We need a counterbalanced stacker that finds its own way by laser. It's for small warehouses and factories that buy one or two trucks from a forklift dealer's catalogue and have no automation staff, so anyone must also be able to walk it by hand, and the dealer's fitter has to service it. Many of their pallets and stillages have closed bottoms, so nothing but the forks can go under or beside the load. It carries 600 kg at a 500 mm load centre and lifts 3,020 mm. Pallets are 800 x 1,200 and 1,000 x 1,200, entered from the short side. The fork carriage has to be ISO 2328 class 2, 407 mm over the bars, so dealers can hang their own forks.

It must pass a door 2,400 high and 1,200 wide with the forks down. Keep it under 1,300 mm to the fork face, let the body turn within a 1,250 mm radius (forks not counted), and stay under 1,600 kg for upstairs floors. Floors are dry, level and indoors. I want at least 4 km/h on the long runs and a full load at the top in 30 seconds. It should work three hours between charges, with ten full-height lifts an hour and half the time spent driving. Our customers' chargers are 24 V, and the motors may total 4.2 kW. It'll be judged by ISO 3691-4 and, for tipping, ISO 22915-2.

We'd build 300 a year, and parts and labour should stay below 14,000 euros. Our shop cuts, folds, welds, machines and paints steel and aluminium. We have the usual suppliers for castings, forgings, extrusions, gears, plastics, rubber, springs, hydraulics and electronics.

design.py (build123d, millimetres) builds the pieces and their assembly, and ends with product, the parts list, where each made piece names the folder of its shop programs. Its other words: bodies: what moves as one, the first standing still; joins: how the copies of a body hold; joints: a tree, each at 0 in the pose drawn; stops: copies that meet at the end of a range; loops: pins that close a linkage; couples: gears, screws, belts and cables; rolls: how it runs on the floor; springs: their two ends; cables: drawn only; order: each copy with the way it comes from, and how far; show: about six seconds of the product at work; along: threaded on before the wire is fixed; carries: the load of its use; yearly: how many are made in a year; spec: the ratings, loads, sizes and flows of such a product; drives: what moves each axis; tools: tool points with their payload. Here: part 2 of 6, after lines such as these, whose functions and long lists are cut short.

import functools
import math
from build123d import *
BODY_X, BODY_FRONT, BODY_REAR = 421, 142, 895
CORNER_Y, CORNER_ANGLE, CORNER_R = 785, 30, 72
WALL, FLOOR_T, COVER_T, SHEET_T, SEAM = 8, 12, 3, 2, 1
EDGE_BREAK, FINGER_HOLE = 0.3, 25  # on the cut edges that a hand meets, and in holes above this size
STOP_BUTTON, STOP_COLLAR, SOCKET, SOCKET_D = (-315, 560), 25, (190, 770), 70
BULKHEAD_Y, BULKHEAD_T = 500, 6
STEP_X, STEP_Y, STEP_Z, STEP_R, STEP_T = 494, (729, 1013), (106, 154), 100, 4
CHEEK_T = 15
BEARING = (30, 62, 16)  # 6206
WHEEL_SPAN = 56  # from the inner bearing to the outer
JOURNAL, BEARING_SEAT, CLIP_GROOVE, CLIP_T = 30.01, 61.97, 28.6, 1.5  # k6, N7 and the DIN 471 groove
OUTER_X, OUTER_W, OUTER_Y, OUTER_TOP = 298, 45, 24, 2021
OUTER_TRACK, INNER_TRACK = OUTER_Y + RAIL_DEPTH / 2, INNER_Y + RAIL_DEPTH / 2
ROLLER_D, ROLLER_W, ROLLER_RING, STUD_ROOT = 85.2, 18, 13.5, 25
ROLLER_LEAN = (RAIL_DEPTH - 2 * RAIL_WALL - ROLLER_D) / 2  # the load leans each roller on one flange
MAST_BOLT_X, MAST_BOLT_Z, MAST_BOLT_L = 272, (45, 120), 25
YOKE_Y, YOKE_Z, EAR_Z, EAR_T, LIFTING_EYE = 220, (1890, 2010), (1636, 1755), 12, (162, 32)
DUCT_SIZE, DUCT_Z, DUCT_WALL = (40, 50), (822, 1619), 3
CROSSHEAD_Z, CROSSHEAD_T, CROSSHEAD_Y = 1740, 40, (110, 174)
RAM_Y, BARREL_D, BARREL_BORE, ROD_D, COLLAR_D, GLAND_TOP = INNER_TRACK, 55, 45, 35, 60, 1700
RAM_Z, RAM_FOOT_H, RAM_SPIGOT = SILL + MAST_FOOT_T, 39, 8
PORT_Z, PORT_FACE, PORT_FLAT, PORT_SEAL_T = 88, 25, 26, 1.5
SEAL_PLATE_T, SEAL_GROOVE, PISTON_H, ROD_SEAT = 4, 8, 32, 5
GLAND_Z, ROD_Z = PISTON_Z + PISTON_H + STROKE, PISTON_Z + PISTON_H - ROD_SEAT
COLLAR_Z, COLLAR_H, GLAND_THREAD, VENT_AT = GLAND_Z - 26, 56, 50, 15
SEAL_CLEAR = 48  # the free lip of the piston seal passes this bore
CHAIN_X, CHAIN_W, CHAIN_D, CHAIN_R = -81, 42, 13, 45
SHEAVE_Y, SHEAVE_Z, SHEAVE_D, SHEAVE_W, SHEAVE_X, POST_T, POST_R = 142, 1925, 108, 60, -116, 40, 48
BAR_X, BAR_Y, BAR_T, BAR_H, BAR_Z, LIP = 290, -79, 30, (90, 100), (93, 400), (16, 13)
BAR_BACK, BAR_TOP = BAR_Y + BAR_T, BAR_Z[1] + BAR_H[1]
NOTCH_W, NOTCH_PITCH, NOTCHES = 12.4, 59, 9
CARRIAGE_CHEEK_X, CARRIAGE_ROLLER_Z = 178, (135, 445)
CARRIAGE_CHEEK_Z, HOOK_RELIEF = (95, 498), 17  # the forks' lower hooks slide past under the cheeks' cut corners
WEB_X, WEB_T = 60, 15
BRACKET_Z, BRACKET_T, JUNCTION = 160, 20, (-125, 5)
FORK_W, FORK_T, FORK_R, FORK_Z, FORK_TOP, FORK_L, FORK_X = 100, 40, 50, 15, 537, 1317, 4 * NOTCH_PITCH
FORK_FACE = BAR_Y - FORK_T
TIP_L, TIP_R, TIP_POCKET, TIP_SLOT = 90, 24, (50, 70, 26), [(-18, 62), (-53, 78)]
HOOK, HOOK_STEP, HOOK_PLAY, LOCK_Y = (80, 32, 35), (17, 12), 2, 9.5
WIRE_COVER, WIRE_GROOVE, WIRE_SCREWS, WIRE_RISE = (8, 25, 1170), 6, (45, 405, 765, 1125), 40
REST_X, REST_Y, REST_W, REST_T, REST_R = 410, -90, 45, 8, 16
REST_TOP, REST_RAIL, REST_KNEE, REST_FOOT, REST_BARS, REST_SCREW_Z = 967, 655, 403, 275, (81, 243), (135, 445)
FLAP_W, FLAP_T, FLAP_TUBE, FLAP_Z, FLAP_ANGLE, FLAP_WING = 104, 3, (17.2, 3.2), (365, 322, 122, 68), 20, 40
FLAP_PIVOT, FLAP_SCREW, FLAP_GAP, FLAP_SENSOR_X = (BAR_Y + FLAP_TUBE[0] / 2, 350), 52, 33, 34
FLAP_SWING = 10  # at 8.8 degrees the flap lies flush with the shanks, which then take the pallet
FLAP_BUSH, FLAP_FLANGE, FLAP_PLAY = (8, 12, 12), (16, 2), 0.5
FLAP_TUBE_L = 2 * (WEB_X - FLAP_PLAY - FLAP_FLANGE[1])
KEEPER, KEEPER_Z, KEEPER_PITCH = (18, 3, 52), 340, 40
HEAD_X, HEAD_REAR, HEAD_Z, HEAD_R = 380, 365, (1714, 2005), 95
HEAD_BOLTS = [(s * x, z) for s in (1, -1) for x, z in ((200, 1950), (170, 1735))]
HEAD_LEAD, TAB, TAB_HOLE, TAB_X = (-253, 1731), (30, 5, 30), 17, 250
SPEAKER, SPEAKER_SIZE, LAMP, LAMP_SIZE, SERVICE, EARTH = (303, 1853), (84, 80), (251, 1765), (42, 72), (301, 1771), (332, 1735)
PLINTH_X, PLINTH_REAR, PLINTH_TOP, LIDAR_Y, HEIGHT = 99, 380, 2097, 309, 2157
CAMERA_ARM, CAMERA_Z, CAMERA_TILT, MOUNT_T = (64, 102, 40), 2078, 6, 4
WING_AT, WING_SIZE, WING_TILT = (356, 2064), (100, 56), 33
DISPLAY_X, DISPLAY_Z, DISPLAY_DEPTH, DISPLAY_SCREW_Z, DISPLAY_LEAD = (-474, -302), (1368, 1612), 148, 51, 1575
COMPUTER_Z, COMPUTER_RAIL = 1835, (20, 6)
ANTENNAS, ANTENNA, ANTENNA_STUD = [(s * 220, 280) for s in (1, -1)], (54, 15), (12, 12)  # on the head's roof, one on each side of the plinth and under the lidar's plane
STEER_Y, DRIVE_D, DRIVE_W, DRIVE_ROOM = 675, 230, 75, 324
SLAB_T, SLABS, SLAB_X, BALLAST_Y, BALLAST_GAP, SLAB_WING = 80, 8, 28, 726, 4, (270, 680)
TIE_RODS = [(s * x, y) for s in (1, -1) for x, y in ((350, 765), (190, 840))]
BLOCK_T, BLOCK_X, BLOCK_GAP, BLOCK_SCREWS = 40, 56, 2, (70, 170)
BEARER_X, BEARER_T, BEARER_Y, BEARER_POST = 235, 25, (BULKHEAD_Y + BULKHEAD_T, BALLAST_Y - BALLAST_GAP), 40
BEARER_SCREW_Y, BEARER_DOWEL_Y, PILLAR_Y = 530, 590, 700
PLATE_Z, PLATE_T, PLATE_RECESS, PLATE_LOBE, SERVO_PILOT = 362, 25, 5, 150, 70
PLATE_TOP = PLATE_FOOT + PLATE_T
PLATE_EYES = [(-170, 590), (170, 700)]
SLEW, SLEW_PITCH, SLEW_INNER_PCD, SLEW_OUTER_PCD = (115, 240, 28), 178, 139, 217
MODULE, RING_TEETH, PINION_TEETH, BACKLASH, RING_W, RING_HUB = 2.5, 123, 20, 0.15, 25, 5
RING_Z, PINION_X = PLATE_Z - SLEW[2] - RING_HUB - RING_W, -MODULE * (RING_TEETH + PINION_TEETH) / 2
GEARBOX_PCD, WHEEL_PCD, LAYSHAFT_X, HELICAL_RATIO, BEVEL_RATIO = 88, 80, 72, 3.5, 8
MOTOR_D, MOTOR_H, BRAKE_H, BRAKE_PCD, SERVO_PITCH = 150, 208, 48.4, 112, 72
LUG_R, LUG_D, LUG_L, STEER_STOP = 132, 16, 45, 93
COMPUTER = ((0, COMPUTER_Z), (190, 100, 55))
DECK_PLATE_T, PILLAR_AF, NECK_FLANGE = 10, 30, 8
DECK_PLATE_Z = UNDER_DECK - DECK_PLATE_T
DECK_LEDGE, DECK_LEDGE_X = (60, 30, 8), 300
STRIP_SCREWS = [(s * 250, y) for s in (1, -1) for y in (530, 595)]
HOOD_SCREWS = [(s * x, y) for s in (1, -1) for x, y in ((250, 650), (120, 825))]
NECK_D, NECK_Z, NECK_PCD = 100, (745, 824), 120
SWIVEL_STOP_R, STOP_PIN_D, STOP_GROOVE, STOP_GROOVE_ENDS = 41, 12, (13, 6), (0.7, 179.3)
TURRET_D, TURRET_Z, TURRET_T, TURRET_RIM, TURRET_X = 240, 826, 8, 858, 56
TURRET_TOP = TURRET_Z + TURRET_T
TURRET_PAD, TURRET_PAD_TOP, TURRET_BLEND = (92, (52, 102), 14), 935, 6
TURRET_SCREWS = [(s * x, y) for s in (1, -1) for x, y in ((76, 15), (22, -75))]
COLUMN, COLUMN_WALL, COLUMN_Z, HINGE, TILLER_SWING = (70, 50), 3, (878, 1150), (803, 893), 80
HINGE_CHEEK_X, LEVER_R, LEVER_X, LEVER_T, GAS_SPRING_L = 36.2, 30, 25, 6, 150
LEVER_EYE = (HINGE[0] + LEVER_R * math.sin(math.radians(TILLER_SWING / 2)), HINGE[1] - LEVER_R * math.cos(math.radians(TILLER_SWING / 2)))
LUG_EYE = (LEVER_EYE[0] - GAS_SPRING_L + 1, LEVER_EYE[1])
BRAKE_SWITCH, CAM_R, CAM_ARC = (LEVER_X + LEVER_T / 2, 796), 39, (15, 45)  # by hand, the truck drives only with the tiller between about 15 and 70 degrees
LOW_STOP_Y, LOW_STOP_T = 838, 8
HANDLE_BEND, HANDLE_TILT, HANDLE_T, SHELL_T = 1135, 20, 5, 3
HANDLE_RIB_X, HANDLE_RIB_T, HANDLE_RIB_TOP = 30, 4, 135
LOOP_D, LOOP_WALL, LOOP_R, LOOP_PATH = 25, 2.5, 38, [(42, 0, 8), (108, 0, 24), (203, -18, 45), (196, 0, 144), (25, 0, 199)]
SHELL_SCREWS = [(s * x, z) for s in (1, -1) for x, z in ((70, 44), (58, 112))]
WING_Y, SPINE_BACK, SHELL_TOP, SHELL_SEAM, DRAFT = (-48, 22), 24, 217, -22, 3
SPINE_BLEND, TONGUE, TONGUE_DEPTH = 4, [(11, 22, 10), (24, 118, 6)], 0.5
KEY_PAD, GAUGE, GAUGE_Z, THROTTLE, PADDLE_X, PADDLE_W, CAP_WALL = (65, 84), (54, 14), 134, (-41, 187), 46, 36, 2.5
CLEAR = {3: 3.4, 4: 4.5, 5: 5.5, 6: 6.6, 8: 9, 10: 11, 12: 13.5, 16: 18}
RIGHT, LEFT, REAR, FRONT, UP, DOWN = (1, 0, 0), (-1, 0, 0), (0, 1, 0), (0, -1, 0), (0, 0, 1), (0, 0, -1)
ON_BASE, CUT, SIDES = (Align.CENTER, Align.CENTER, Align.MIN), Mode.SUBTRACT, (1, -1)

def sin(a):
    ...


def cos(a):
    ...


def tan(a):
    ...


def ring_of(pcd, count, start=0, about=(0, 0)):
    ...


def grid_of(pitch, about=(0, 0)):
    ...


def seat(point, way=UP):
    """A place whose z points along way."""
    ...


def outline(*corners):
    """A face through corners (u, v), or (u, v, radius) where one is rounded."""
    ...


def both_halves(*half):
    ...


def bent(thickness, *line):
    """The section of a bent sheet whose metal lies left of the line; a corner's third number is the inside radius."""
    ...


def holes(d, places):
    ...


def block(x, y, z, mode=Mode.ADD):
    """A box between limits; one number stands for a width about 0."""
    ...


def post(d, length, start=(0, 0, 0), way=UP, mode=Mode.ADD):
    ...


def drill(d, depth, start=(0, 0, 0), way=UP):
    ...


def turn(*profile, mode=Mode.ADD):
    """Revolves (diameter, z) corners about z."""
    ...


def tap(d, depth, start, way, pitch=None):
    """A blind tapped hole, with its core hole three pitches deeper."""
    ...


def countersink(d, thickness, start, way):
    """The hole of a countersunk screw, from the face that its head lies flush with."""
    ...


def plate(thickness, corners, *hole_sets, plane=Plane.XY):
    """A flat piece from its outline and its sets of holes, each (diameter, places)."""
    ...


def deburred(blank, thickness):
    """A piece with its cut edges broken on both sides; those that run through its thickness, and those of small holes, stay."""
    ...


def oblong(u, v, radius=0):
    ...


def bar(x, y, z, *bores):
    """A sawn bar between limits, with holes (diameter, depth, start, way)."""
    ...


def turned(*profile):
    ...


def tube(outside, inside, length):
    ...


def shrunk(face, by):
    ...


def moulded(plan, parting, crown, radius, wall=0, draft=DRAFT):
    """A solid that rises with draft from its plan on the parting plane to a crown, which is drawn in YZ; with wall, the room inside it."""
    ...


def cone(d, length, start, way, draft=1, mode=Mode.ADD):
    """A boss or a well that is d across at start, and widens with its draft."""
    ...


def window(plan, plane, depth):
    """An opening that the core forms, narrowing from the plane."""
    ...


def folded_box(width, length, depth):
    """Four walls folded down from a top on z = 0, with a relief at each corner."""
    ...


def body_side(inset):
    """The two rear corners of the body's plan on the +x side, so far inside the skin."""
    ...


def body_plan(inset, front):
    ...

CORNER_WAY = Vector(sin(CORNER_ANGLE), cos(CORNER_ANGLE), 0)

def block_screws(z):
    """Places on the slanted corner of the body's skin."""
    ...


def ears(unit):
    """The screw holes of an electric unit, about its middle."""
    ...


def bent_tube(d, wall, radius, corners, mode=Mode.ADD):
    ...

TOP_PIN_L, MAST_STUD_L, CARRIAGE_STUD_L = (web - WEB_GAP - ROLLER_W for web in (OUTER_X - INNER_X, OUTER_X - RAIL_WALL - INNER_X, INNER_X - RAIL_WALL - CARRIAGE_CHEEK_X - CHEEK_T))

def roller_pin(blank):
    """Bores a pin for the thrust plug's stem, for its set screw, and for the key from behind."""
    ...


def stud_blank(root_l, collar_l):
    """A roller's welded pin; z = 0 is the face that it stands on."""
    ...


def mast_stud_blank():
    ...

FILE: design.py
def make_mast_stud():
    with BuildPart() as stud:
        roller_pin(mast_stud_blank())
    return stud.part


# ---------------------------------------------------------------- Lift cylinder
def make_ram_foot():
    top = RAM_FOOT_H + RAM_SPIGOT
    with BuildPart() as foot:
        turn((0, -12), (28, -12), (30, -11), (30, 0), (BARREL_D, 0), (BARREL_D, RAM_FOOT_H), (BARREL_BORE - 0.2, RAM_FOOT_H), (BARREL_BORE - 0.2, top - 1), (BARREL_BORE - 2.2, top),
             (18, top), (18, 12), (0, 12 - 9 * tan(31)))
        block(BARREL_D, (PORT_FACE, BARREL_D), (PORT_Z - RAM_Z - PORT_FLAT / 2, PORT_Z - RAM_Z + PORT_FLAT / 2), CUT)  # the sealing ring's seat
        drill(16, PORT_FACE, (0, PORT_FACE, PORT_Z - RAM_Z), FRONT)  # port M16 x 1.5
    return foot.part


BARREL_L, BARREL_MOUTH = COLLAR_Z + 10 - RAM_Z - RAM_FOOT_H, [(SEAL_CLEAR + 1, 0), (46.4, 1.3), (BARREL_BORE, 3.2)]


def make_barrel():  # its mouth is countersunk, and the edge ground to 20 degrees, to lead the seal in
    return turned((BARREL_BORE, 0), (BARREL_D, 0), (BARREL_D, BARREL_L), *[(d, BARREL_L - deep) for d, deep in BARREL_MOUTH])


def make_ram_collar():
    with BuildPart() as collar:
        turn((BARREL_D + 0.2, 0), (COLLAR_D - 1, 0), (COLLAR_D, 0.5), (COLLAR_D, COLLAR_H), (GLAND_THREAD, COLLAR_H), (GLAND_THREAD, 40), (GLAND_THREAD + 0.5, 40), (GLAND_THREAD + 0.5, 36),
             (47, 36), (BARREL_BORE, 33), (BARREL_BORE, 24), (SEAL_CLEAR, 20), (SEAL_CLEAR, 10), (BARREL_D + 0.2, 10))
        drill(5, 10, (0, -COLLAR_D / 2, VENT_AT), REAR)  # the rod's side breathes here, in a relief that keeps the seal off the hole's edge
    return collar.part


GLAND_H, GLAND_SEAT, GLAND_NOSE, GLAND_RELIEF = GLAND_TOP - GLAND_Z, COLLAR_Z + COLLAR_H - GLAND_Z, 14, 3.15


def make_gland():
    nose, bore, relief = BARREL_BORE - 0.08, ROD_D + 0.08, GLAND_SEAT - GLAND_RELIEF
    with BuildPart() as gland:
        turn((bore + 2, 0), (nose - 1, 0), (nose, 1), (nose, GLAND_NOSE), (GLAND_THREAD - 2, GLAND_NOSE), (GLAND_THREAD, GLAND_NOSE + 1), (GLAND_THREAD, relief), (47.6, relief), (47.6, GLAND_SEAT),
             (COLLAR_D, GLAND_SEAT), (COLLAR_D, GLAND_H - 2), (COLLAR_D - 4, GLAND_H), (43, GLAND_H), (43, GLAND_H - 5), (bore, GLAND_H - 5), (bore, 1))
        for side in SIDES:  # for a pin spanner
            drill(4, 4, (side * 24.8, 0, GLAND_H), DOWN)
    return gland.part


def make_piston_rod():
    with BuildPart() as rod:
        post(ROD_D, CROSSHEAD_Z - ROD_Z)
        tap(10, 22, (0, 0, 0), UP)
        tap(16, 30, (0, 0, CROSSHEAD_Z - ROD_Z), DOWN)
    return rod.part


def make_piston():  # the U-cup sits on its spigot, and an O-ring under the rod's end
    outside, seat_d, floor = BARREL_BORE - 0.55, ROD_D + 0.05, PISTON_H - ROD_SEAT
    return turned((11, 0), (ROD_D - 2, 0), (ROD_D, 1), (ROD_D, SEAL_GROOVE), (outside, SEAL_GROOVE), (outside, PISTON_H - 0.5), (outside - 1, PISTON_H), (seat_d + 1, PISTON_H), (seat_d, PISTON_H - 0.5),
                  (seat_d, floor), (20, floor), (20, floor - 2), (11, floor - 2))


def make_seal_plate():
    return tube(BARREL_BORE - 4, CLEAR[10], SEAL_PLATE_T)


# ---------------------------------------------------------------- Carriage, forks and backrest
NOTCH_X = [(k - NOTCHES // 2) * NOTCH_PITCH for k in range(NOTCHES)]


def carriage_bar(high, notches, screws):
    """Its front lies on y = 0 and its lip ends at z = 0."""
    with BuildPart() as piece:
        block(2 * BAR_X, (0, BAR_T), (-high, 0))
        block(2 * BAR_X, (LIP[0], BAR_T), (-LIP[1], 0), CUT)
        for x in notches:
            block((x - NOTCH_W / 2, x + NOTCH_W / 2), (0, LIP[0]), (-LIP[1], 0), CUT)
        for side in SIDES:
            for z in screws:
                tap(10, 20, (side * BAR_X, BAR_T / 2, z), (-side, 0, 0))
    return piece.part


def upper_bar_blank():
    return carriage_bar(BAR_H[1], NOTCH_X, [z - BAR_TOP for z in REST_SCREW_Z[1:]])


def make_upper_bar():
    with BuildPart() as piece:
        add(upper_bar_blank())
        ends = piece.edges().group_by(Axis.X)
        chamfer(ends[0] + ends[-1], EDGE_BREAK)
    return piece.part


def make_lower_bar():
    return carriage_bar(BAR_H[0], [], [BAR_Z[0] - REST_SCREW_Z[0]])


CARRIAGE_ROLLERS = [(INNER_TRACK + lean * ROLLER_LEAN, z) for lean, z in zip(SIDES, CARRIAGE_ROLLER_Z)]


def carriage_cheek_blank():
    foot, top = CARRIAGE_CHEEK_Z
    edge = [(BAR_BACK, foot + HOOK_RELIEF), (BAR_BACK + HOOK_RELIEF, foot), (108, foot, 20), (108, top, 20), (20, top), (BAR_BACK, 478)]
    return plate(CHEEK_T, edge, (STUD_ROOT, CARRIAGE_ROLLERS), plane=Plane.YZ)


def make_carriage_cheek():
    return deburred(carriage_cheek_blank(), CHEEK_T)


def carriage_stud_blank():
    return stud_blank(CHEEK_T - 3, CARRIAGE_STUD_L)


def make_carriage_stud():
    with BuildPart() as stud:
        roller_pin(carriage_stud_blank())
    return stud.part


WEB_Z = BAR_Z[0] + BAR_H[0]


def make_carriage_web():
    with BuildPart() as web:
        block((0, WEB_T), (0, BAR_T), (0, BAR_Z[1] - WEB_Z))
        drill(8.03, WEB_T, (0, FLAP_PIVOT[0] - BAR_Y, FLAP_PIVOT[1] - WEB_Z), RIGHT)
        for x, z in grid_of((0, KEEPER_PITCH), (WEB_T / 2, KEEPER_Z - WEB_Z)):
            tap(4, 10, (x, 0, z), REAR)
    return web.part


JUNCTION_SCREWS = grid_of((0, 62), JUNCTION)


def make_anchor_bracket():
    edge = [(-CARRIAGE_CHEEK_X, BAR_BACK), (-58, BAR_BACK), (-58, 114, 12), (-CARRIAGE_CHEEK_X, 114, 12)]
    return plate(BRACKET_T, edge, (17, [(CHAIN_X, SHEAVE_Y - CHAIN_R)]), (5, JUNCTION_SCREWS))


BLADE_END, TIP_END = FORK_FACE - FORK_L + TIP_L, FORK_FACE - FORK_L
WIRE_X, WIRE_Y, WIRE_Z, WIRE_SCREW_Z = WIRE_COVER[0] - WIRE_GROOVE / 2 - FORK_W / 2, BLADE_END + 5, FORK_Z + 15, FORK_Z + 25
RECESS_W, RECESS_Z, RECESS_END = WIRE_COVER[1] + 0.2, WIRE_Z - 8 + WIRE_COVER[1] / 2, WIRE_Y + WIRE_COVER[2] + 1
# Behind the recess the lead's groove follows the heel, and runs out through its pressed side
HEEL_Y, HEEL_Z = BAR_Y - FORK_T / 2 - FORK_R, FORK_Z + FORK_T / 2 + FORK_R
WIRE_R, WIRE_RUN_OUT = HEEL_Z - WIRE_Z, 50


def heel_groove(radius):
    """Start, corner and end (y, z) of a line along that groove."""
    corner, leg = (HEEL_Y + radius * tan(WIRE_RISE / 2), HEEL_Z - radius), radius * tan(WIRE_RISE / 2) + WIRE_RUN_OUT
    return [(RECESS_END, corner[1]), corner, (corner[0] + leg * cos(WIRE_RISE), corner[1] + leg * sin(WIRE_RISE))]


def make_fork():
    start, corner, end = heel_groove(WIRE_R + WIRE_GROOVE / 2)
    with BuildPart() as fork:
        extrude(Plane.YZ * bent(FORK_T, (BLADE_END, FORK_Z), (BAR_Y, FORK_Z, FORK_R - FORK_T / 2), (BAR_Y, FORK_TOP)), FORK_W / 2, both=True)
        chamfer(fork.edges().group_by(Axis.Z)[-1], EDGE_BREAK)
        with BuildSketch(Plane.YZ.offset(-FORK_W / 2)):  # the wire cover lies flush in this recess
            SlotCenterPoint(((BLADE_END + RECESS_END) / 2, RECESS_Z), (RECESS_END, RECESS_Z), RECESS_W)
            add(bent(WIRE_GROOVE, start, (*corner, WIRE_R - WIRE_GROOVE / 2), end))
        extrude(amount=WIRE_COVER[0], mode=CUT)
        for y in WIRE_SCREWS:
            tap(4, 10, (WIRE_COVER[0] - FORK_W / 2, WIRE_Y + y, WIRE_SCREW_Z), RIGHT)
    return fork.part


def make_fork_hook():
    """Its front lies on the shank at y = 0, and it bears on the bar's lip at z = 0. It is welded down both sides, and on top on either side of the lock screw."""
    with BuildPart() as hook:
        block(HOOK[0], (0, HOOK[1]), (-HOOK_STEP[1], HOOK[2] - HOOK_STEP[1]))
        block(HOOK[0], (0, HOOK_STEP[0]), (-HOOK_STEP[1], 0), CUT)
        drill(12, HOOK[2], (0, LOCK_Y, 0))
    return hook.part


TIP_SCREWS = grid_of((32, 0), (0, 32))
TIP_TURN = (WIRE_X, TIP_SLOT[0][1] + (TIP_SLOT[1][1] - TIP_SLOT[0][1]) * (WIRE_X - TIP_SLOT[0][0]) / (TIP_SLOT[1][0] - TIP_SLOT[0][0]))


def make_fork_tip():
    wide, long, deep = TIP_POCKET
    with BuildPart() as tip:
        extrude(outline(*both_halves((FORK_W / 2, TIP_L), (FORK_W / 2, 0, TIP_R))), FORK_T)
        extrude(outline(*both_halves((wide / 2, long, 8), (wide / 2, 0))), deep, mode=CUT)
        with BuildSketch():  # the sensor's lead leaves by this slot
            SlotCenterPoint((Vector(TIP_SLOT[0]) + Vector(TIP_SLOT[1])) / 2, TIP_SLOT[1], WIRE_GROOVE)
            add(outline(*oblong((-FORK_W / 2, WIRE_X + WIRE_GROOVE / 2), (TIP_TURN[1], TIP_L))))
        extrude(amount=WIRE_Z - FORK_Z + 3, mode=CUT)
        for x, y in TIP_SCREWS:
            tap(4, 8, (x, y, deep), UP)
    return tip.part


WIRE_SECTION = [(0, -8), (0, -WIRE_GROOVE / 2), (-WIRE_GROOVE, -WIRE_GROOVE / 2), (-WIRE_GROOVE, WIRE_GROOVE / 2), (0, WIRE_GROOVE / 2), (0, WIRE_COVER[1] - 8), (-WIRE_COVER[0], WIRE_COVER[1] - 8), (-WIRE_COVER[0], -8)]


def make_wire_cover():
    with BuildPart() as cover:
        extrude(Plane.XZ * outline(*WIRE_SECTION), WIRE_COVER[2], dir=REAR)
        for y in WIRE_SCREWS:
            countersink(4, WIRE_COVER[0], (-WIRE_COVER[0], y, WIRE_SCREW_Z - WIRE_Z), RIGHT)
    return cover.part


REST_CRANK = REST_X - BAR_X - 2 * REST_T
REST_PATH = both_halves((BAR_X + 1.5 * REST_T, REST_FOOT), (BAR_X + 1.5 * REST_T, REST_KNEE - REST_CRANK), (REST_X - REST_T / 2, REST_KNEE), (REST_X - REST_T / 2, REST_TOP - REST_T / 2))


def make_backrest_frame():
    half = REST_T / 2
    inside, shift = REST_R - half, half * tan(22.5)
    edge = [(BAR_X + 2 * REST_T, REST_FOOT), (BAR_X + 2 * REST_T, REST_KNEE - REST_CRANK - shift, inside), (REST_X, REST_KNEE - shift, inside), (REST_X, REST_TOP, inside)]
    with BuildPart() as frame:
        extrude(Plane.XZ * bent(REST_T, *both_halves(*edge)), REST_W, dir=REAR)
    return frame.part


def make_backrest_rail():
    return bar(2 * (REST_X - REST_T), (0, REST_W), REST_T)


def make_backrest_bar():
    return bar(REST_T, (0, REST_W), (0, REST_TOP - REST_RAIL - 1.5 * REST_T))


def make_backrest_leg():
    screws = [(CLEAR[10], REST_T, (0, BAR_Y + BAR_T / 2 - REST_Y, z), RIGHT) for z in REST_SCREW_Z]
    return bar((0, REST_T), (0, REST_W), (REST_SCREW_Z[0] - 25, REST_RAIL - REST_T / 2), *screws)


FLAP_Y = BAR_Y - FLAP_T
FLAP_TOE = FLAP_Y - (FLAP_Z[1] - FLAP_Z[2]) * tan(FLAP_ANGLE)
FLAP_WAY = Vector(0, -cos(FLAP_ANGLE), sin(FLAP_ANGLE))
FLAP_SEAT = seat(Vector(0, FLAP_Y - FLAP_SCREW * sin(FLAP_ANGLE), FLAP_Z[1] - FLAP_SCREW * cos(FLAP_ANGLE)), FLAP_WAY)
FLAP_STOP = Pos(0, *FLAP_PIVOT) * Rot(-FLAP_SWING, 0, 0) * Pos(0, *[-v for v in FLAP_PIVOT])  # the carriage, as the flap meets it at the end of its swing


def make_flap():
    half, wing_z = FLAP_W / 2, (FLAP_Z[3], FLAP_Z[2] - 12)
    with BuildPart() as flap:
        extrude(Plane.YZ * bent(FLAP_T, (FLAP_Y, FLAP_Z[0]), (FLAP_Y, FLAP_Z[1], FLAP_T), (FLAP_TOE, FLAP_Z[2], FLAP_T), (FLAP_TOE, wing_z[1])), half, both=True)
        block(FLAP_W, (FLAP_TOE, FLAP_TOE + FLAP_T), (wing_z[1], wing_z[1] + 4), CUT)
        block(FLAP_W - 4 * FLAP_T - 2, (FLAP_TOE, FLAP_TOE + FLAP_T), (wing_z[1], wing_z[1] + 4))
        wings = bent(FLAP_T, (-half, FLAP_TOE + FLAP_WING), (-half, FLAP_TOE, FLAP_T), (half, FLAP_TOE, FLAP_T), (half, FLAP_TOE + FLAP_WING))
        extrude(Plane.XY.offset(wing_z[0]) * wings, wing_z[1] - wing_z[0])
        with Locations(FLAP_STOP):  # the wings are notched, and land flat on the lower bar
            block(2 * FLAP_W, (BAR_Y, BAR_BACK), (BAR_Z[0] - 3, WEB_Z), CUT)
        with BuildSketch(Plane(FLAP_SEAT)):
            SlotOverall(14, 8.6, rotation=90)
        extrude(amount=-FLAP_T, mode=CUT)
    return flap.part


def make_flap_tube():  # reamed for its two bushes after welding
    return tube(FLAP_TUBE[0], FLAP_BUSH[1], FLAP_TUBE_L)


def clipped_pin(d, groove, clip, grip):
    """A pin with a circlip groove at each end of its grip, about its middle."""
    half = [(d, grip / 2), (groove, grip / 2), (groove, grip / 2 + clip + 0.1), (d, grip / 2 + clip + 0.1), (d, grip / 2 + clip + 1.7), (d - 1, grip / 2 + clip + 2.2), (0, grip / 2 + clip + 2.2)]
    return turned(*[(a, -z) for a, z in reversed(half)], *half)


def make_flap_pin():
    half = WEB_X + WEB_T - 0.3
    return turned((0, -half), (7, -half), (8, 0.5 - half), (8, half - 0.5), (7, half), (0, half))


def make_flap_keeper():  # an angle: one leg is screwed to a web's front, and the other shuts the flap's pin in
    leg, thick, long = KEEPER
    with BuildPart() as keeper:
        extrude(outline((0, 0), (leg, 0), (leg, thick), (thick, thick), (thick, leg), (0, leg)), long / 2, both=True)
        for x, z in grid_of((0, KEEPER_PITCH), (thick + WEB_T / 2, 0)):
            drill(CLEAR[4], thick, (x, 0, z), REAR)
    return keeper.part


def make_flap_bridge():
    return plate(8, oblong(2 * WEB_X, 36), (8, [(0, 0)]), (12, [(FLAP_SENSOR_X, 0)]))


def make_flap_spring():
    return tube(19, 15.8, FLAP_GAP)


# ---------------------------------------------------------------- Sensor head and display
HEAD_DEPTH, COMPUTER_Y = HEAD_REAR - SHEET_T - YOKE_Y, YOKE_Y + COVER_T + COMPUTER_RAIL[1]
SPEAKER_SCREWS, LAMP_SCREWS = grid_of((68, 64), SPEAKER), grid_of((0, 48), LAMP)
HEAD_COVER_SCREWS = [(s * TAB_X, z) for z in (HEAD_Z[0] + SHEET_T + TAB_HOLE, HEAD_Z[1] - SHEET_T - TAB_HOLE) for s in SIDES]


def head_face(inset):
    return both_halves((HEAD_X - inset, HEAD_Z[0] + inset), (HEAD_X - inset, HEAD_Z[1] - inset, HEAD_R - inset))


def head_shell_blank():
    with BuildPart() as shell:
        extrude(Plane.XZ * bent(SHEET_T, *both_halves((HEAD_X, HEAD_Z[0]), (HEAD_X, HEAD_Z[1], HEAD_R - SHEET_T))), HEAD_DEPTH, dir=REAR)
        near = [(62, SPEAKER), (32.5, SERVICE), (CLEAR[5], EARTH), *[(CLEAR[4], p) for p in SPEAKER_SCREWS]]
        lamp = [(14, LAMP), *[(CLEAR[4], p) for p in LAMP_SCREWS]]
        for side, bores in ((1, near + lamp), (-1, lamp)):
            for d, (y, z) in bores:
                drill(d, SHEET_T, (side * HEAD_X, y - YOKE_Y, z), (-side, 0, 0))
        drill(90, SHEET_T, (0, LIDAR_Y - YOKE_Y - 8, HEAD_Z[1]), DOWN)
        for x, y in ANTENNAS:
            drill(ANTENNA_STUD[0] + 0.5, SHEET_T, (x, y - YOKE_Y, HEAD_Z[1]), DOWN)
    return shell.part


def make_head_shell():
    return deburred(head_shell_blank(), SHEET_T)


def make_head_front():
    return plate(COVER_T, head_face(SHEET_T), (CLEAR[8], HEAD_BOLTS), (24, [HEAD_LEAD]), plane=Plane.XZ)


def make_computer_rail():
    wide, thick = COMPUTER_RAIL
    return bar(wide, (0, thick), COMPUTER[1][1], *[(5, thick, (0, 0, z), REAR) for _, z in ears(COMPUTER)[:2]])


def make_head_floor():
    return plate(SHEET_T, oblong(2 * (HEAD_X - SHEET_T), (0, HEAD_DEPTH)))


def head_cover_blank():
    return plate(SHEET_T, head_face(0), (CLEAR[5], HEAD_COVER_SCREWS), plane=Plane.XZ)


def make_head_cover():
    return deburred(head_cover_blank(), SHEET_T)


def make_cover_tab():  # an angle: one leg is welded, and the one on y = 0 is tapped
    leg, thick, long = TAB
    with BuildPart() as tab:
        extrude(outline((0, 0), (leg, 0), (leg, thick), (thick, thick), (thick, leg), (0, leg)), long / 2, both=True)
        drill(5, thick, (TAB_HOLE, 0, 0), REAR)
    return tab.part


PLINTH_Y = (YOKE_Y + PLINTH_REAR) / 2
LIDAR_SCREWS = ring_of(42, 3, 90)
WING_LEAD = (WING_AT[0] - 20 * cos(WING_TILT), WING_AT[1] + 20 * sin(WING_TILT))


def make_plinth():
    long = PLINTH_REAR - YOKE_Y
    with BuildPart() as plinth:
        folded_box(2 * PLINTH_X, long, PLINTH_TOP - HEAD_Z[1])
        for d, (x, y) in [(18, (0, 0)), *[(CLEAR[4], p) for p in LIDAR_SCREWS]]:
            drill(d, SHEET_T, (x, y + LIDAR_Y - PLINTH_Y, 0), DOWN)
        drill(12, SHEET_T, (0, long / 2, CAMERA_Z - PLINTH_TOP - 3), FRONT)
        drill(12, 2 * PLINTH_X, (-PLINTH_X, WING_LEAD[0] - PLINTH_Y, WING_LEAD[1] - PLINTH_TOP), RIGHT)
    return plinth.part


CAMERA_SEAT = Pos(0, PLINTH_REAR, CAMERA_Z - 3) * Rot(-CAMERA_TILT, 0, 0)
CAMERA_SCREWS = grid_of((36, 0))


def make_camera_arm():
    wide, long, high = CAMERA_ARM
    lean = high / 2 * tan(CAMERA_TILT)
    return plate(MOUNT_T, [(lean, -high / 2), (long - MOUNT_T, -high / 2), (long - MOUNT_T, high / 2), (-lean, high / 2)], (7, [(35, 6), (70, 6)]), plane=Plane.YZ)


def make_camera_plate():
    return plate(MOUNT_T, oblong(CAMERA_ARM[0], CAMERA_ARM[2]), (12, [(0, 0)]), (4, CAMERA_SCREWS))


WING_SCREWS = grid_of((60, 0))


def make_camera_wing():
    return plate(MOUNT_T, oblong(*WING_SIZE), (CLEAR[4], WING_SCREWS), (12, [(0, 0)]))

DISPLAY_AT, DISPLAY_SIZE = (sum(DISPLAY_X) / 2, sum(DISPLAY_Z) / 2), (DISPLAY_X[1] - DISPLAY_X[0], DISPLAY_Z[1] - DISPLAY_Z[0])
DISPLAY_SCREWS = grid_of((DISPLAY_SIZE[0] - 2 * (SHEET_T + TAB_HOLE), 2 * DISPLAY_SCREW_Z), DISPLAY_AT)
SCREEN, SCREEN_SCREWS = (96, 160), grid_of((112, 180))


def make_display_plate():
    return plate(4, oblong((DISPLAY_X[0], -OUTER_X), DISPLAY_Z), (CLEAR[5], DISPLAY_SCREWS), plane=Plane.XZ)


def make_display_box():
    with BuildPart() as box:
        folded_box(*DISPLAY_SIZE, DISPLAY_DEPTH)
        extrude(outline(*oblong(*SCREEN, 4)), -SHEET_T, mode=CUT)
        for x, y in SCREEN_SCREWS:
            drill(CLEAR[4], SHEET_T, (x, y, 0), DOWN)
        drill(12, SHEET_T, (DISPLAY_SIZE[0] / 2, DISPLAY_AT[1] - DISPLAY_LEAD, DUCT_SIZE[1] / 2 - DISPLAY_DEPTH), LEFT)
    return box.part


# ---------------------------------------------------------------- Ballast and steering
# The ballast stands behind the drive and under the step, so that the empty truck's centre of gravity lies about 420 behind the load axle.
BALLAST_INSET = WALL + BALLAST_GAP


def make_ballast_slab():  # two make a layer; the scanner's lead rises between them, and the drive lifts out past them
    rear = BODY_REAR - BALLAST_INSET
    with BuildPart() as slab:
        with BuildSketch():
            add(outline((SLAB_X, BALLAST_Y), (SLAB_WING[0], BALLAST_Y, 6), (*SLAB_WING, 6), (BODY_X - BALLAST_INSET, SLAB_WING[1], 6), *body_side(BALLAST_INSET), (SLAB_X, rear, 6)))
            holes(DRIVE_ROOM, [(0, STEER_Y)])
            holes(CLEAR[16], TIE_RODS[:2])
        extrude(amount=SLAB_T)
    return slab.part


def make_ballast_block():  # fills one half of the step, and is screwed to the body's slanted corner
    side, rear, inset = BODY_X + BLOCK_GAP, BODY_REAR + BLOCK_GAP, STEP_T + BLOCK_GAP
    slant = [(BODY_X - (rear - CORNER_Y) / tan(CORNER_ANGLE), rear), (side, CORNER_Y - BLOCK_GAP * tan(CORNER_ANGLE))]
    skirt = [(side, STEP_Y[0] + inset, 6), (STEP_X - inset, STEP_Y[0] + inset, 6), (STEP_X - inset, STEP_Y[1] - inset, STEP_R - inset), (BLOCK_X, STEP_Y[1] - inset, 6)]
    with BuildPart() as piece:
        extrude(outline((BLOCK_X, rear, 6), *slant, *skirt), BLOCK_T)
        for point in block_screws(BLOCK_T / 2):
            tap(8, 20, point, CORNER_WAY)
    return piece.part


SERVO_SCREWS, ZERO_SWITCH = grid_of((SERVO_PITCH, SERVO_PITCH), (PINION_X, STEER_Y)), (0, STEER_Y - LUG_R)
BEARER_SCREWS, BEARER_DOWELS, PILLARS = (grid_of((2 * BEARER_X + BEARER_T, 0), (0, y)) for y in (BEARER_SCREW_Y, BEARER_DOWEL_Y, PILLAR_Y))
STOP_ANGLE = STEER_STOP + 2 * math.degrees(math.asin(LUG_D / 2 / LUG_R))
STEER_STOPS = [(s * LUG_R * sin(STOP_ANGLE), STEER_Y - LUG_R * cos(STOP_ANGLE)) for s in SIDES]
SLEW_SEAT = SLEW[1] + 0.1


def drive_plate_blank(pilot):
    with BuildPart() as piece:
        with BuildSketch():
            add(outline(*oblong(2 * (BEARER_X + BEARER_T + 5), (BEARER_Y[0] + 4, BEARER_Y[1]), 10)))
            with Locations((0, STEER_Y)):
                Circle(PLATE_LOBE)
            for d, places in ((186, [(0, STEER_Y)]), (pilot, [(PINION_X, STEER_Y)]), (CLEAR[12], BEARER_SCREWS + PILLARS), (10.2, BEARER_DOWELS), (LUG_D - 0.02, STEER_STOPS), (12, [ZERO_SWITCH, *PLATE_EYES]),
                              (8, ring_of(SLEW_OUTER_PCD, 12, 0, (0, STEER_Y)) + SERVO_SCREWS)):
                holes(d, places)
        extrude(amount=PLATE_T)
    return piece.part


def make_drive_plate():
    """The slewing ring's seat and the servo's pilot are milled in one set-up, and give the gears their backlash. Two tapped holes take the hoist's eye bolts."""
    with BuildPart() as piece:
        add(drive_plate_blank(SERVO_PILOT))
        drill(SLEW_SEAT, PLATE_RECESS, (0, STEER_Y, 0))
    return piece.part


def gear_outline(teeth):
    """Involute teeth of 20 degrees, one of them on +x."""
    pitch = MODULE * teeth / 2
    base, tip, root = pitch * cos(20), pitch + MODULE, pitch - 1.25 * MODULE

    def flank(radius, k, side):
        roll = math.acos(min(base / radius, 1))
        half = (math.pi * MODULE / 2 - BACKLASH) / (2 * pitch) + tan(20) - math.radians(20) - math.tan(roll) + roll
        angle = 2 * math.pi * k / teeth + side * half
        return radius * math.cos(angle), radius * math.sin(angle)

    start, edges = max(base, root), []
    for k in range(teeth):
        edges += [Edge.make_three_point_arc(*[flank(r, k, side) for r in (start, pitch, tip)]) for side in SIDES]
        edges += [Edge.make_line(flank(start, k, side), flank(root, k, side)) for side in SIDES if start > root]
        edges += [Edge.make_line(flank(tip, k, -1), flank(tip, k, 1)), Edge.make_line(flank(root, k, 1), flank(root, k + 1, -1))]
    face = Face(Wire(edges))
    return face if face.normal_at().Z > 0 else -face


def gear_blank(teeth):
    outside = MODULE * (teeth + 2)
    if teeth == PINION_TEETH:
        return turned((20, 0), (outside, 0), (outside, RING_W + 3), (20, RING_W + 3), (19, RING_W + 2.5), (19, 0.5))
    hub, pilot = RING_W + RING_HUB, SLEW[0] - 0.04
    return turned((62, 0), (outside, 0), (outside, RING_W), (162, RING_W), (162, hub), (pilot, hub), (pilot, hub + 4), (pilot - 2, hub + 5), (62, hub + 5), (60, hub + 4), (60, 1))


def make_ring_gear():
    with BuildPart() as gear:
        add(gear_blank(RING_TEETH))
        for x, y in ring_of(SLEW_INNER_PCD, 12):
            drill(CLEAR[8], 2 * RING_W, (x, y, 0))
            drill(15, 12, (x, y, 0))
        for x, y in ring_of(GEARBOX_PCD, 6):
            drill(CLEAR[10], 2 * RING_W, (x, y, 0))
        drill(LUG_D - 0.02, RING_W, (0, -LUG_R, 0))  # for the lug that meets the two stops, and stands under the zero switch when straight ahead
        extrude(gear_outline(RING_TEETH), 2 * RING_W, mode=Mode.INTERSECT)
    return gear.part


def make_pinion():
    with BuildPart() as gear:
        add(gear_blank(PINION_TEETH))
        extrude(gear_outline(PINION_TEETH), 2 * RING_W, mode=Mode.INTERSECT)
        block((0, 12.3), 6, (0, 2 * RING_W), CUT)  # DIN 6885 keyway
    return gear.part


# ---------------------------------------------------------------- Tiller
SOCKET_SCREWS = grid_of((92, 0), SOCKET)
DECK_LEDGES = grid_of((2 * DECK_LEDGE_X, 0), (0, BULKHEAD_Y + BULKHEAD_T + DECK_LEDGE[1] / 2))
DECK_SCREWS = DECK_LEDGES + PILLARS


def make_deck_plate():
    with BuildPart() as deck:
        with BuildSketch():
            add(outline(*body_plan(45, BULKHEAD_Y + BULKHEAD_T + SEAM)))
            for d, places in ((NECK_D + 0.4, [(0, STEER_Y)]), (56, [STOP_BUTTON]), (SOCKET_D + 7, [SOCKET]), (8, ring_of(NECK_PCD, 4, 45, (0, STEER_Y))), (6, STRIP_SCREWS + HOOD_SCREWS), (5, SOCKET_SCREWS)):
                holes(d, places)
        extrude(amount=DECK_PLATE_T)
        for x, y in DECK_SCREWS:
            countersink(8, DECK_PLATE_T, (x, y, DECK_PLATE_T), DOWN)
    return deck.part


def make_pillar():  # a nut that clamps the drive plate to its bearer, and a leg of the deck plate
    high = DECK_PLATE_Z - PLATE_TOP
    with BuildPart() as pillar:
        with BuildSketch():
            RegularPolygon(PILLAR_AF / 2, 6, major_radius=False)
        extrude(amount=high)
        tap(12, 28, (0, 0, 0), UP)
        tap(8, 16, (0, 0, high), DOWN)
    return pillar.part


NECK_H = NECK_Z[1] - NECK_Z[0]
SWIVEL_BEARINGS = [NECK_Z[1] - 2 - BEARING[2] - drop for drop in (WHEEL_SPAN, 0)]
READER_SCREWS = grid_of((24, 0), (0, -40))


def make_swivel_housing():
    seat_d, flange, upper = BEARING_SEAT, DECK_PLATE_Z - NECK_Z[0], SWIVEL_BEARINGS[1] - NECK_Z[0]
    lower = SWIVEL_BEARINGS[0] + BEARING[2] - NECK_Z[0]
    with BuildPart() as housing:
        turn((seat_d + 1.6, 0), (NECK_D - 2, 0), (NECK_D, 1), (NECK_D, flange - NECK_FLANGE), (NECK_PCD + 20, flange - NECK_FLANGE), (NECK_PCD + 20, flange), (NECK_D, flange), (NECK_D, NECK_H - 1), (NECK_D - 2, NECK_H),
             (seat_d + 1.6, NECK_H), (seat_d, NECK_H - 0.8), (seat_d, upper), (54, upper), (54, lower), (seat_d, lower), (seat_d, 0.8))
        for x, y in ring_of(NECK_PCD, 4, 45):
            drill(CLEAR[8], NECK_FLANGE, (x, y, flange), DOWN)
        for x, y in READER_SCREWS:
            tap(4, 10, (x, y, 0), UP)
        with BuildSketch(Plane.XY.offset(NECK_H)):  # the stop pin runs here
            SlotArc(CenterArc((0, 0), SWIVEL_STOP_R, STOP_GROOVE_ENDS[0], STOP_GROOVE_ENDS[1] - STOP_GROOVE_ENDS[0]), STOP_GROOVE[0])
        extrude(amount=-STOP_GROOVE[1], mode=CUT)
    return housing.part


def make_spindle():
    shoulder, clip, end = SWIVEL_BEARINGS[1] + BEARING[2] - TURRET_Z, SWIVEL_BEARINGS[0] - TURRET_Z, NECK_Z[0] - TURRET_Z - 20
    return turned((16, end), (JOURNAL - 1.6, end), (JOURNAL, end + 0.8), (JOURNAL, clip - 1.6), (CLIP_GROOVE, clip - 1.6), (CLIP_GROOVE, clip), (JOURNAL, clip), (JOURNAL, shoulder),
                  (40, shoulder), (40, 0), (31.8, 0), (31.8, TURRET_T - 1), (16, TURRET_T - 1))


def make_turret_base():
    with BuildPart() as base:
        with BuildSketch():
            Circle(TURRET_D / 2 - 5)
            add(outline(*oblong(2 * (TURRET_X - 6), (0, LOW_STOP_Y - LOW_STOP_T / 2 - STEER_Y), 8)))
            add(outline(*oblong(COLUMN[0] + 6, (0, LOW_STOP_Y + LOW_STOP_T / 2 - STEER_Y), 3)))
            holes(32, [(0, 0)])
            holes(STOP_PIN_D + 0.2, [(0, SWIVEL_STOP_R)])
            holes(5, TURRET_SCREWS)
            holes(4, grid_of((0, 22), (BRAKE_SWITCH[0], BRAKE_SWITCH[1] - STEER_Y)))
        extrude(amount=TURRET_T)
    return base.part


def make_stop_pin():
    with BuildPart() as pin:
        post(STOP_PIN_D, 14)
    return pin.part


def make_hinge_cheek():
    return plate(TURRET_T, [(735, TURRET_TOP), (828, TURRET_TOP), (828, 885, 20), (812, 921, 10), (755, 921, 8)], (12.03, [HINGE]), plane=Plane.YZ)


def make_upright_stop():
    return bar(2 * HINGE_CHEEK_X, (-15, 0), (0, 10))


LOW_STOP_Z = HINGE[1] - COLUMN[1] / 2 / sin(TILLER_SWING) + (LOW_STOP_Y - HINGE[0]) / tan(TILLER_SWING)


def make_low_stop():  # the lowered column lies flat on its top
    half, high = LOW_STOP_T / 2, LOW_STOP_Z - TURRET_TOP
    rise = half / tan(TILLER_SWING)
    with BuildPart() as stop:
        extrude(Plane.YZ * outline((-half, 0), (half, 0), (half, high + rise), (-half, high - rise)), COLUMN[0] / 2, both=True)
    return stop.part


def make_spring_lug():
    high = LUG_EYE[1] - TURRET_TOP
    return plate(LEVER_T, [(-30, 0), (14, 0), (10, high + 9, 8), (-10, high + 9, 8)], (6, [(0, high)]), plane=Plane.YZ)


@functools.cache
def turret_form(wall):
    """The turret cover as a solid about the swivel, so far inside its skin: a dome, a ridge that runs back to the hinge, and a pad ahead of the column."""
    rim, parting = TURRET_D / 2, Plane.XY.offset(TURRET_Z)
    dome = outline((-20, TURRET_Z - 10), (rim + 10 * tan(DRAFT), TURRET_Z - 10), (rim - (TURRET_RIM - TURRET_Z) * tan(DRAFT), TURRET_RIM, 8), (38, 890, 40), (-20, 890))
    crown = outline((-125, 800), (180, 800), (180, 870), (140, 931, 30), (58, 931, 60), (-125, 864))
    ridge = moulded(outline((-TURRET_X, -104, 30), (TURRET_X, -104, 30), (TURRET_X, 166, 12), (-TURRET_X, 166, 12)), parting, crown, 6, wall)
    with BuildPart(mode=Mode.PRIVATE) as form:
        cap = revolve(Plane.YZ * (shrunk(dome, wall) & outline(*oblong((0, 2 * rim), (TURRET_Z, 950)))), Axis.Z)
        add(ridge)
        fillet([edge for edge in new_edges(cap, ridge, combined=form.part) if edge.center().Z > TURRET_Z + 1], TURRET_BLEND + wall)
        add(moulded(outline(*oblong(*TURRET_PAD)), parting, outline(*oblong(400, (800, TURRET_PAD_TOP))), 4, wall, 2))
    return form.part


def turret_wells(mode=CUT):
    for x, y in TURRET_SCREWS:
        cone(10.5, 70, (x, y, TURRET_TOP + SHELL_T), UP, 1.5, mode)


def make_turret_cover():
    with BuildPart() as cover:
        add(turret_form(0))
        with BuildPart(mode=Mode.PRIVATE) as room:
            add(turret_form(SHELL_T))
            for x, y in TURRET_SCREWS:
                cone(15, 70, (x, y, TURRET_TOP), UP, 1.5, CUT)
                boss = room.faces().filter_by(GeomType.CONE).sort_by_distance((x, y, TURRET_TOP))[0]
                fillet([edge for edge in boss.edges() if edge.bounding_box().min.Z > TURRET_TOP + 1], SHELL_T / 2)  # the root of each screw's boss
        add(room.part, mode=CUT)
        turret_wells()
        window(outline(*oblong(COLUMN[0] + 8, (HINGE[0] - COLUMN[1] / 2 - 4 - STEER_Y, 190))), Plane.XY.offset(TURRET_Z), 110)
        for x, y in TURRET_SCREWS:
            drill(CLEAR[5], SHELL_T, (x, y, TURRET_TOP))
    return cover.part


def make_column():
    with BuildPart() as column:
        with BuildSketch():
            RectangleRounded(*COLUMN, 2 * COLUMN_WALL)
            RectangleRounded(*[s - 2 * COLUMN_WALL for s in COLUMN], COLUMN_WALL, mode=CUT)
        extrude(amount=COLUMN_Z[1] - COLUMN_Z[0])
        drill(20, COLUMN[0], (-COLUMN[0] / 2, 0, HINGE[1] - COLUMN_Z[0]), RIGHT)
    return column.part


def make_hinge_boss():
    return turned((15, 0), (18.9, 0), (19.9, 0.5), (19.9, COLUMN[0] - 0.5), (18.9, COLUMN[0]), (15, COLUMN[0]), (14, COLUMN[0] - 0.5), (14, 0.5))


HINGE_GRIP = 2 * (HINGE_CHEEK_X + TURRET_T) + 0.4


def make_hinge_pin():
    return clipped_pin(12, 11.5, 1, HINGE_GRIP)


def make_spring_lever():  # about the hinge; its rim is the cam that passes 2 over the brake switch
    foot, half = COLUMN_Z[0] - HINGE[1], COLUMN[1] / 2 - 1
    lobe = [(r * sin(a), -r * cos(a)) for r, a in ((CAM_R + 1, CAM_ARC[0]), (1.5 * CAM_R, sum(CAM_ARC) / 2), (CAM_R + 1, CAM_ARC[1]))]
    with BuildPart() as lever:
        with BuildSketch(Plane.YZ):
            add(outline((-half, foot), (-half, foot - 3), *lobe, (half + 3, foot)))
            Circle(CAM_R, mode=Mode.INTERSECT)
            holes(6, [(LEVER_EYE[0] - HINGE[0], LEVER_EYE[1] - HINGE[1])])
        extrude(amount=LEVER_T)
    return lever.part


# The handle's own frame: z runs up its lean, and y = 0 is the plane of the loops.
HANDLE = Pos(0, HINGE[0] + COLUMN[1] / 2, HANDLE_BEND) * Rot(-HANDLE_TILT, 0, 0) * Pos(0, -LOOP_D / 2, 0)
MODULE_SCREWS = grid_of((20, 0), (0, 158))


def make_handle_plate():
    face, lap = LOOP_D / 2, 24
    with BuildPart() as piece:
        extrude(Plane.YZ * bent(HANDLE_T, (face, 205), (face, 0, 2 * HANDLE_T), (face + lap * sin(HANDLE_TILT), -lap * cos(HANDLE_TILT))), 80, both=True)
        with BuildSketch(Plane.XZ):
            add(outline(*both_halves((28, -30), (28, 5), (74, 5, 4), (74, 26, 4), (37, 45, 6), (37, 145), (34, 205, 4))))
            holes(CLEAR[4], MODULE_SCREWS)
        extrude(amount=-40, mode=Mode.INTERSECT)
    return piece.part


def make_handle_rib():  # stands on the column's top, and backs the handle plate; about the bend
    foot, plate_way = COLUMN_Z[1] - HANDLE_BEND, Vector(sin(HANDLE_TILT), cos(HANDLE_TILT))
    top = plate_way * HANDLE_RIB_TOP
    edge = [(12 - COLUMN[1], foot), (foot * tan(HANDLE_TILT), foot), (top.X, top.Y), (top.X - 5 * plate_way.Y, top.Y + 5 * plate_way.X), (12 - COLUMN[1], foot + 6)]
    return plate(HANDLE_RIB_T, edge, plane=Plane.YZ)


def handle_loop(side):
    with BuildPart() as loop:
        bent_tube(LOOP_D, LOOP_WALL, LOOP_R, [(side * x, y, z) for x, y, z in LOOP_PATH])
    return loop.part


def make_near_loop():
    return handle_loop(1)


def make_far_loop():
    return handle_loop(-1)


PLATE_BACK, PAD_SCREWS = LOOP_D / 2 + HANDLE_T, grid_of((0, 36), KEY_PAD)
PARTINGS = {-1: Plane.XZ, 1: Plane(origin=(0, 0, 0), x_dir=LEFT, z_dir=REAR)}


@functools.cache
def handle_form(side, wall):
    """The front (-1) or rear half of the tiller head as a solid, so far inside its skin: a crowned spine across two rounded wings."""
    spine = outline(*both_halves((42, -22, 16), (47, 110, 300), (41, SHELL_TOP, 16)))
    wings = outline(*both_halves((30, -16), (103, -2, 24), (91, 133, 26)))
    crown = [(10, -40), (-26, -40), (-66, 4, 40), (-84, 108, 260), (-55, 230), (10, 230)] if side < 0 else [(-10, -40), (6, -40), (SPINE_BACK, -4, 20), (SPINE_BACK, 230), (-10, 230)]
    ridge = moulded(spine, PARTINGS[side], outline(*crown), 9 if side < 0 else 6, wall)
    flanks = moulded(wings, PARTINGS[side], outline(*oblong(tuple(sorted((-10 * side, WING_Y[side > 0]))), (-40, 160))), 12 if side < 0 else 8, wall)
    with BuildPart(mode=Mode.PRIVATE) as form:
        add([ridge, flanks])
        if side < 0:
            fillet([edge for edge in new_edges(ridge, flanks, combined=form.part) if edge.center().Y < -1], SPINE_BLEND + wall)
    return form.part


def tongue():
    """The shallow field that is sunk into the spine under the gauge."""
    with BuildPart(mode=Mode.PRIVATE) as field:
        extrude(Plane.XZ.offset(50) * outline(*both_halves(*TONGUE)), 45, FRONT)
        add(handle_form(-1, 0).moved(Pos(0, TONGUE_DEPTH, 0)), mode=CUT)
    return field.part


def loop_notches(mode=CUT):
    for hand in SIDES:
        for (end, corner), length in ((LOOP_PATH[:2], 70), (LOOP_PATH[:2:-1], 30)):
            start = Vector(hand * end[0], 0, end[2])
            post(LOOP_D + 0.6, length, start, (Vector(hand * corner[0], 0, corner[2]) - start).normalized(), mode)


def handle_shell(side):
    """A half of the head, with the notches in which the two halves close round the loops."""
    add(handle_form(side, 0))
    add(handle_form(side, SHELL_T), mode=CUT)
    loop_notches()


def make_front_shell():
    inside = WING_Y[0] + SHELL_T
    with BuildPart() as shell:
        handle_shell(-1)
        add(tongue(), mode=CUT)
        window(outline(*oblong(COLUMN[0] + 3, (-40, -8))), Plane.XZ, 40)
        window(outline(*oblong(120, (THROTTLE[1] - 6.5, THROTTLE[1] + 6.5))), Plane.XZ, 6 - THROTTLE[0])
        window(outline(*oblong(14.5, (SHELL_TOP - 12, SHELL_TOP + 5))), Plane.XZ, 22)
        window(outline(*oblong(GAUGE[0] + 0.6, (GAUGE_Z - GAUGE[1] / 2 - 0.3, GAUGE_Z + GAUGE[1] / 2 + 0.3), 6.5)), Plane.XZ.offset(68), 15)
        for x, z in SHELL_SCREWS:
            cone(7.6, SHELL_SEAM - inside + 1, (x, SHELL_SEAM, z), FRONT)
            cone(3, SHELL_SEAM - inside, (x, inside, z), REAR, 0.6, CUT)
        for side in SIDES:
            for d, (x, z) in [(12, KEY_PAD), *[(CLEAR[3], p) for p in PAD_SCREWS]]:
                drill(d, SHELL_T, (side * x, WING_Y[0], z), REAR)
    return shell.part


REAR_WELLS = [(x, SHELL_SEAM, z) for x, z in SHELL_SCREWS] + [(x, PLATE_BACK, z) for x, z in MODULE_SCREWS]


def rear_wells(mode=CUT):
    for x, y, z in REAR_WELLS:
        cone(9, SPINE_BACK - y, (x, y + SHELL_T, z), REAR, 1.5, mode)


def make_rear_shell():
    with BuildPart() as shell:
        handle_shell(1)
        window(outline(*oblong(COLUMN[0] + 3, (-40, 0))), PARTINGS[1], 30)
        for x, y, z in REAR_WELLS:
            cone(13, (WING_Y[1] if y < 0 else SPINE_BACK) - 1.5 - y, (x, y, z), REAR, 1.5)
            drill(CLEAR[4], SHELL_T, (x, y, z), REAR)
        rear_wells()
    return shell.part


def paddle_form(wall):
    """It opens toward -z; its shaft lies along z."""
    plan = outline((-23, 0, 16), (3, -40, 6), (18, -32, 6), (11, 0, 20), (18, 32, 6), (3, 40, 6))
    return moulded(plan, Plane.XY, outline(*oblong(120, (-10, PADDLE_W))), 3.5, wall, 1.5)


def socket_boss(across, low, floor, top, at=(0, 0)):
    """A boss under a cap, with a square socket that is glued onto a stem."""
    def square(wide):
        return outline(*oblong((at[0] - wide / 2, at[0] + wide / 2), (at[1] - wide / 2, at[1] + wide / 2)))

    extrude(Plane.XY.offset(top) * square(across + 3.2), top - low, DOWN, taper=1)
    extrude(Plane.XY.offset(floor) * square(across + 0.1), floor - low, DOWN, taper=-0.55, mode=CUT)


def make_paddle():
    inside = PADDLE_W - CAP_WALL
    with BuildPart() as paddle:
        add(paddle_form(0))
        add(paddle_form(CAP_WALL), mode=CUT)
        socket_boss(6, inside - 8, inside, inside + 0.5)
    return paddle.part


BELLY_GAP, BELLY_STEM, BELLY_FLOOR = 4, -15, 25.5


def belly_form(wall):
    crown = outline((-70, -10), (50, -10), (50, 14), (8, 29, 60), (-70, 28))
    return moulded(outline(*oblong(82, (-58, 36), 14)), Plane.XY, crown, 7, wall, 5)


def make_belly_button():
    with BuildPart() as button:
        add(belly_form(0))
        add(belly_form(CAP_WALL), mode=CUT)
        extrude(outline(*oblong(54, (36 - CAP_WALL, 36))), 20, DOWN, taper=1)  # lip behind the head
        socket_boss(12, BELLY_FLOOR - 8, BELLY_FLOOR, BELLY_FLOOR + 1.5, (0, BELLY_STEM))
    return button.part


# ---------------------------------------------------------------- Bought fasteners
HEADS = {"ISO4762": {3: (5.5, 3, 2.5), 4: (7, 4, 3), 5: (8.5, 5, 4), 6: (10, 6, 5), 8: (13, 8, 6), 10: (16, 10, 8), 12: (18, 12, 10), 16: (24, 16, 14)},
         "ISO7380": {3: (5.7, 1.65, 2), 4: (7.6, 2.2, 2.5), 5: (9.5, 2.75, 3), 6: (10.5, 3.3, 4), 10: (17.5, 5.5, 6)}, "ISO10642": {4: (9, 0, 2.5), 8: (17.9, 0, 5)}, "ISO4026": {10: (10, 0, 5)}}


def hexagon(across, z, high, mode=Mode.ADD):
    with BuildSketch(Plane.XY.offset(z)) as shape:
        RegularPolygon(across / 2, 6, major_radius=False)
    extrude(shape.sketch, high, mode=mode)


@functools.cache
def screw(name):
    """A socket screw by its standard and size; its shank points to -z."""
    standard, size = name.split()
    d, long = map(int, size[1:].split("x"))
    wide, high, key = HEADS[standard][d]
    head = {"ISO4762": [(d, 0), (wide, 0), (wide, 0.9 * high), (0.9 * wide, high)], "ISO7380": [(d, 0), (wide, 0), (wide, 0.15 * high), (0.8 * wide, 0.65 * high), (0.5 * wide, high)],
            "ISO10642": [(d, (d - wide) / 2), (wide, 0)], "ISO4026": [(d, 0)]}[standard]
    with BuildPart() as piece:
        turn((0, -long), (d - 1, -long), (d, 0.5 - long), *head, (0, high))
        hexagon(key, high, -0.55 * (high or key), CUT)
    return piece.part


def make_shell_screw():
    with BuildPart() as piece:
        turn((0, -19), (0.8, -19), (4.2, -15.6), (4.2, 0), (8, 0), (8, 2), (5.2, 3.4), (0, 3.4))
        block(4, 1, (1.6, 4), CUT)
        block(1, 4, (1.6, 4), CUT)
    return piece.part


def make_shoulder_screw():
    with BuildPart() as piece:
        turn((0, -16), (5, -16), (6, -15.5), (6, -10), (7.98, -10), (7.98, 0), (13, 0), (13, 5.5), (0, 5.5))
        hexagon(4, 5.5, -3, CUT)
    return piece.part


def nut(d, across, high):
    with BuildPart() as piece:
        hexagon(across, 0, high)
        drill(d, high)
    return piece.part


TIE_ROD_L, PILLAR_STUD_L = 690, 70


def rod(d, long):
    """A threaded rod, from z = 0 down."""
    return turned((0, 0), (d - 1, 0), (d, -0.5), (d, 0.5 - long), (d - 1, -long), (0, -long))


def dowel(d, long):
    return turned((0, 0), (0.8 * d, 0), (d, 0.1 * d), (d, long - 0.1 * d), (0.8 * d, long), (0, long))


def make_mast_bolt():
    return turned((0, 0), (13, 0), (13, 3), (12, 3), (12, MAST_BOLT_L - 1), (10, MAST_BOLT_L), (0, MAST_BOLT_L))


def circlip(groove, thick, wide, lug, lug_w, gap, hole):
    inner, across = groove / 2, (gap + lug_w) / 2
    with BuildPart() as ring:
        with BuildSketch() as flat:
            with Locations((0, 0.2 * wide)):
                Circle(inner + 0.8 * wide)
            add(outline(*oblong(gap + 2 * lug_w, (-inner - lug, -0.6 * inner))))
            Circle(inner + lug, mode=Mode.INTERSECT)
            Circle(inner, mode=CUT)
            add(outline(*oblong(gap, (-inner - lug - 1, 0))), mode=CUT)
            holes(hole, grid_of((2 * across, 0), (0, -math.sqrt((inner + lug - hole) ** 2 - across**2))))  # for the pliers
        extrude(flat.sketch, thick)
    return ring.part


def keyway(place):
    """The seat of a parallel key 6 x 6 x 20, whose floor lies on z = 0 of the place."""
    with BuildSketch(Plane(place)) as shape:
        SlotOverall(20, 6)
    extrude(shape.sketch, 6, mode=CUT)


def make_key():
    with BuildPart() as key:
        with BuildSketch():
            SlotOverall(20, 6)
        extrude(amount=6)
        chamfer(key.faces().filter_by(Plane.XY).edges(), 0.3)
    return key.part
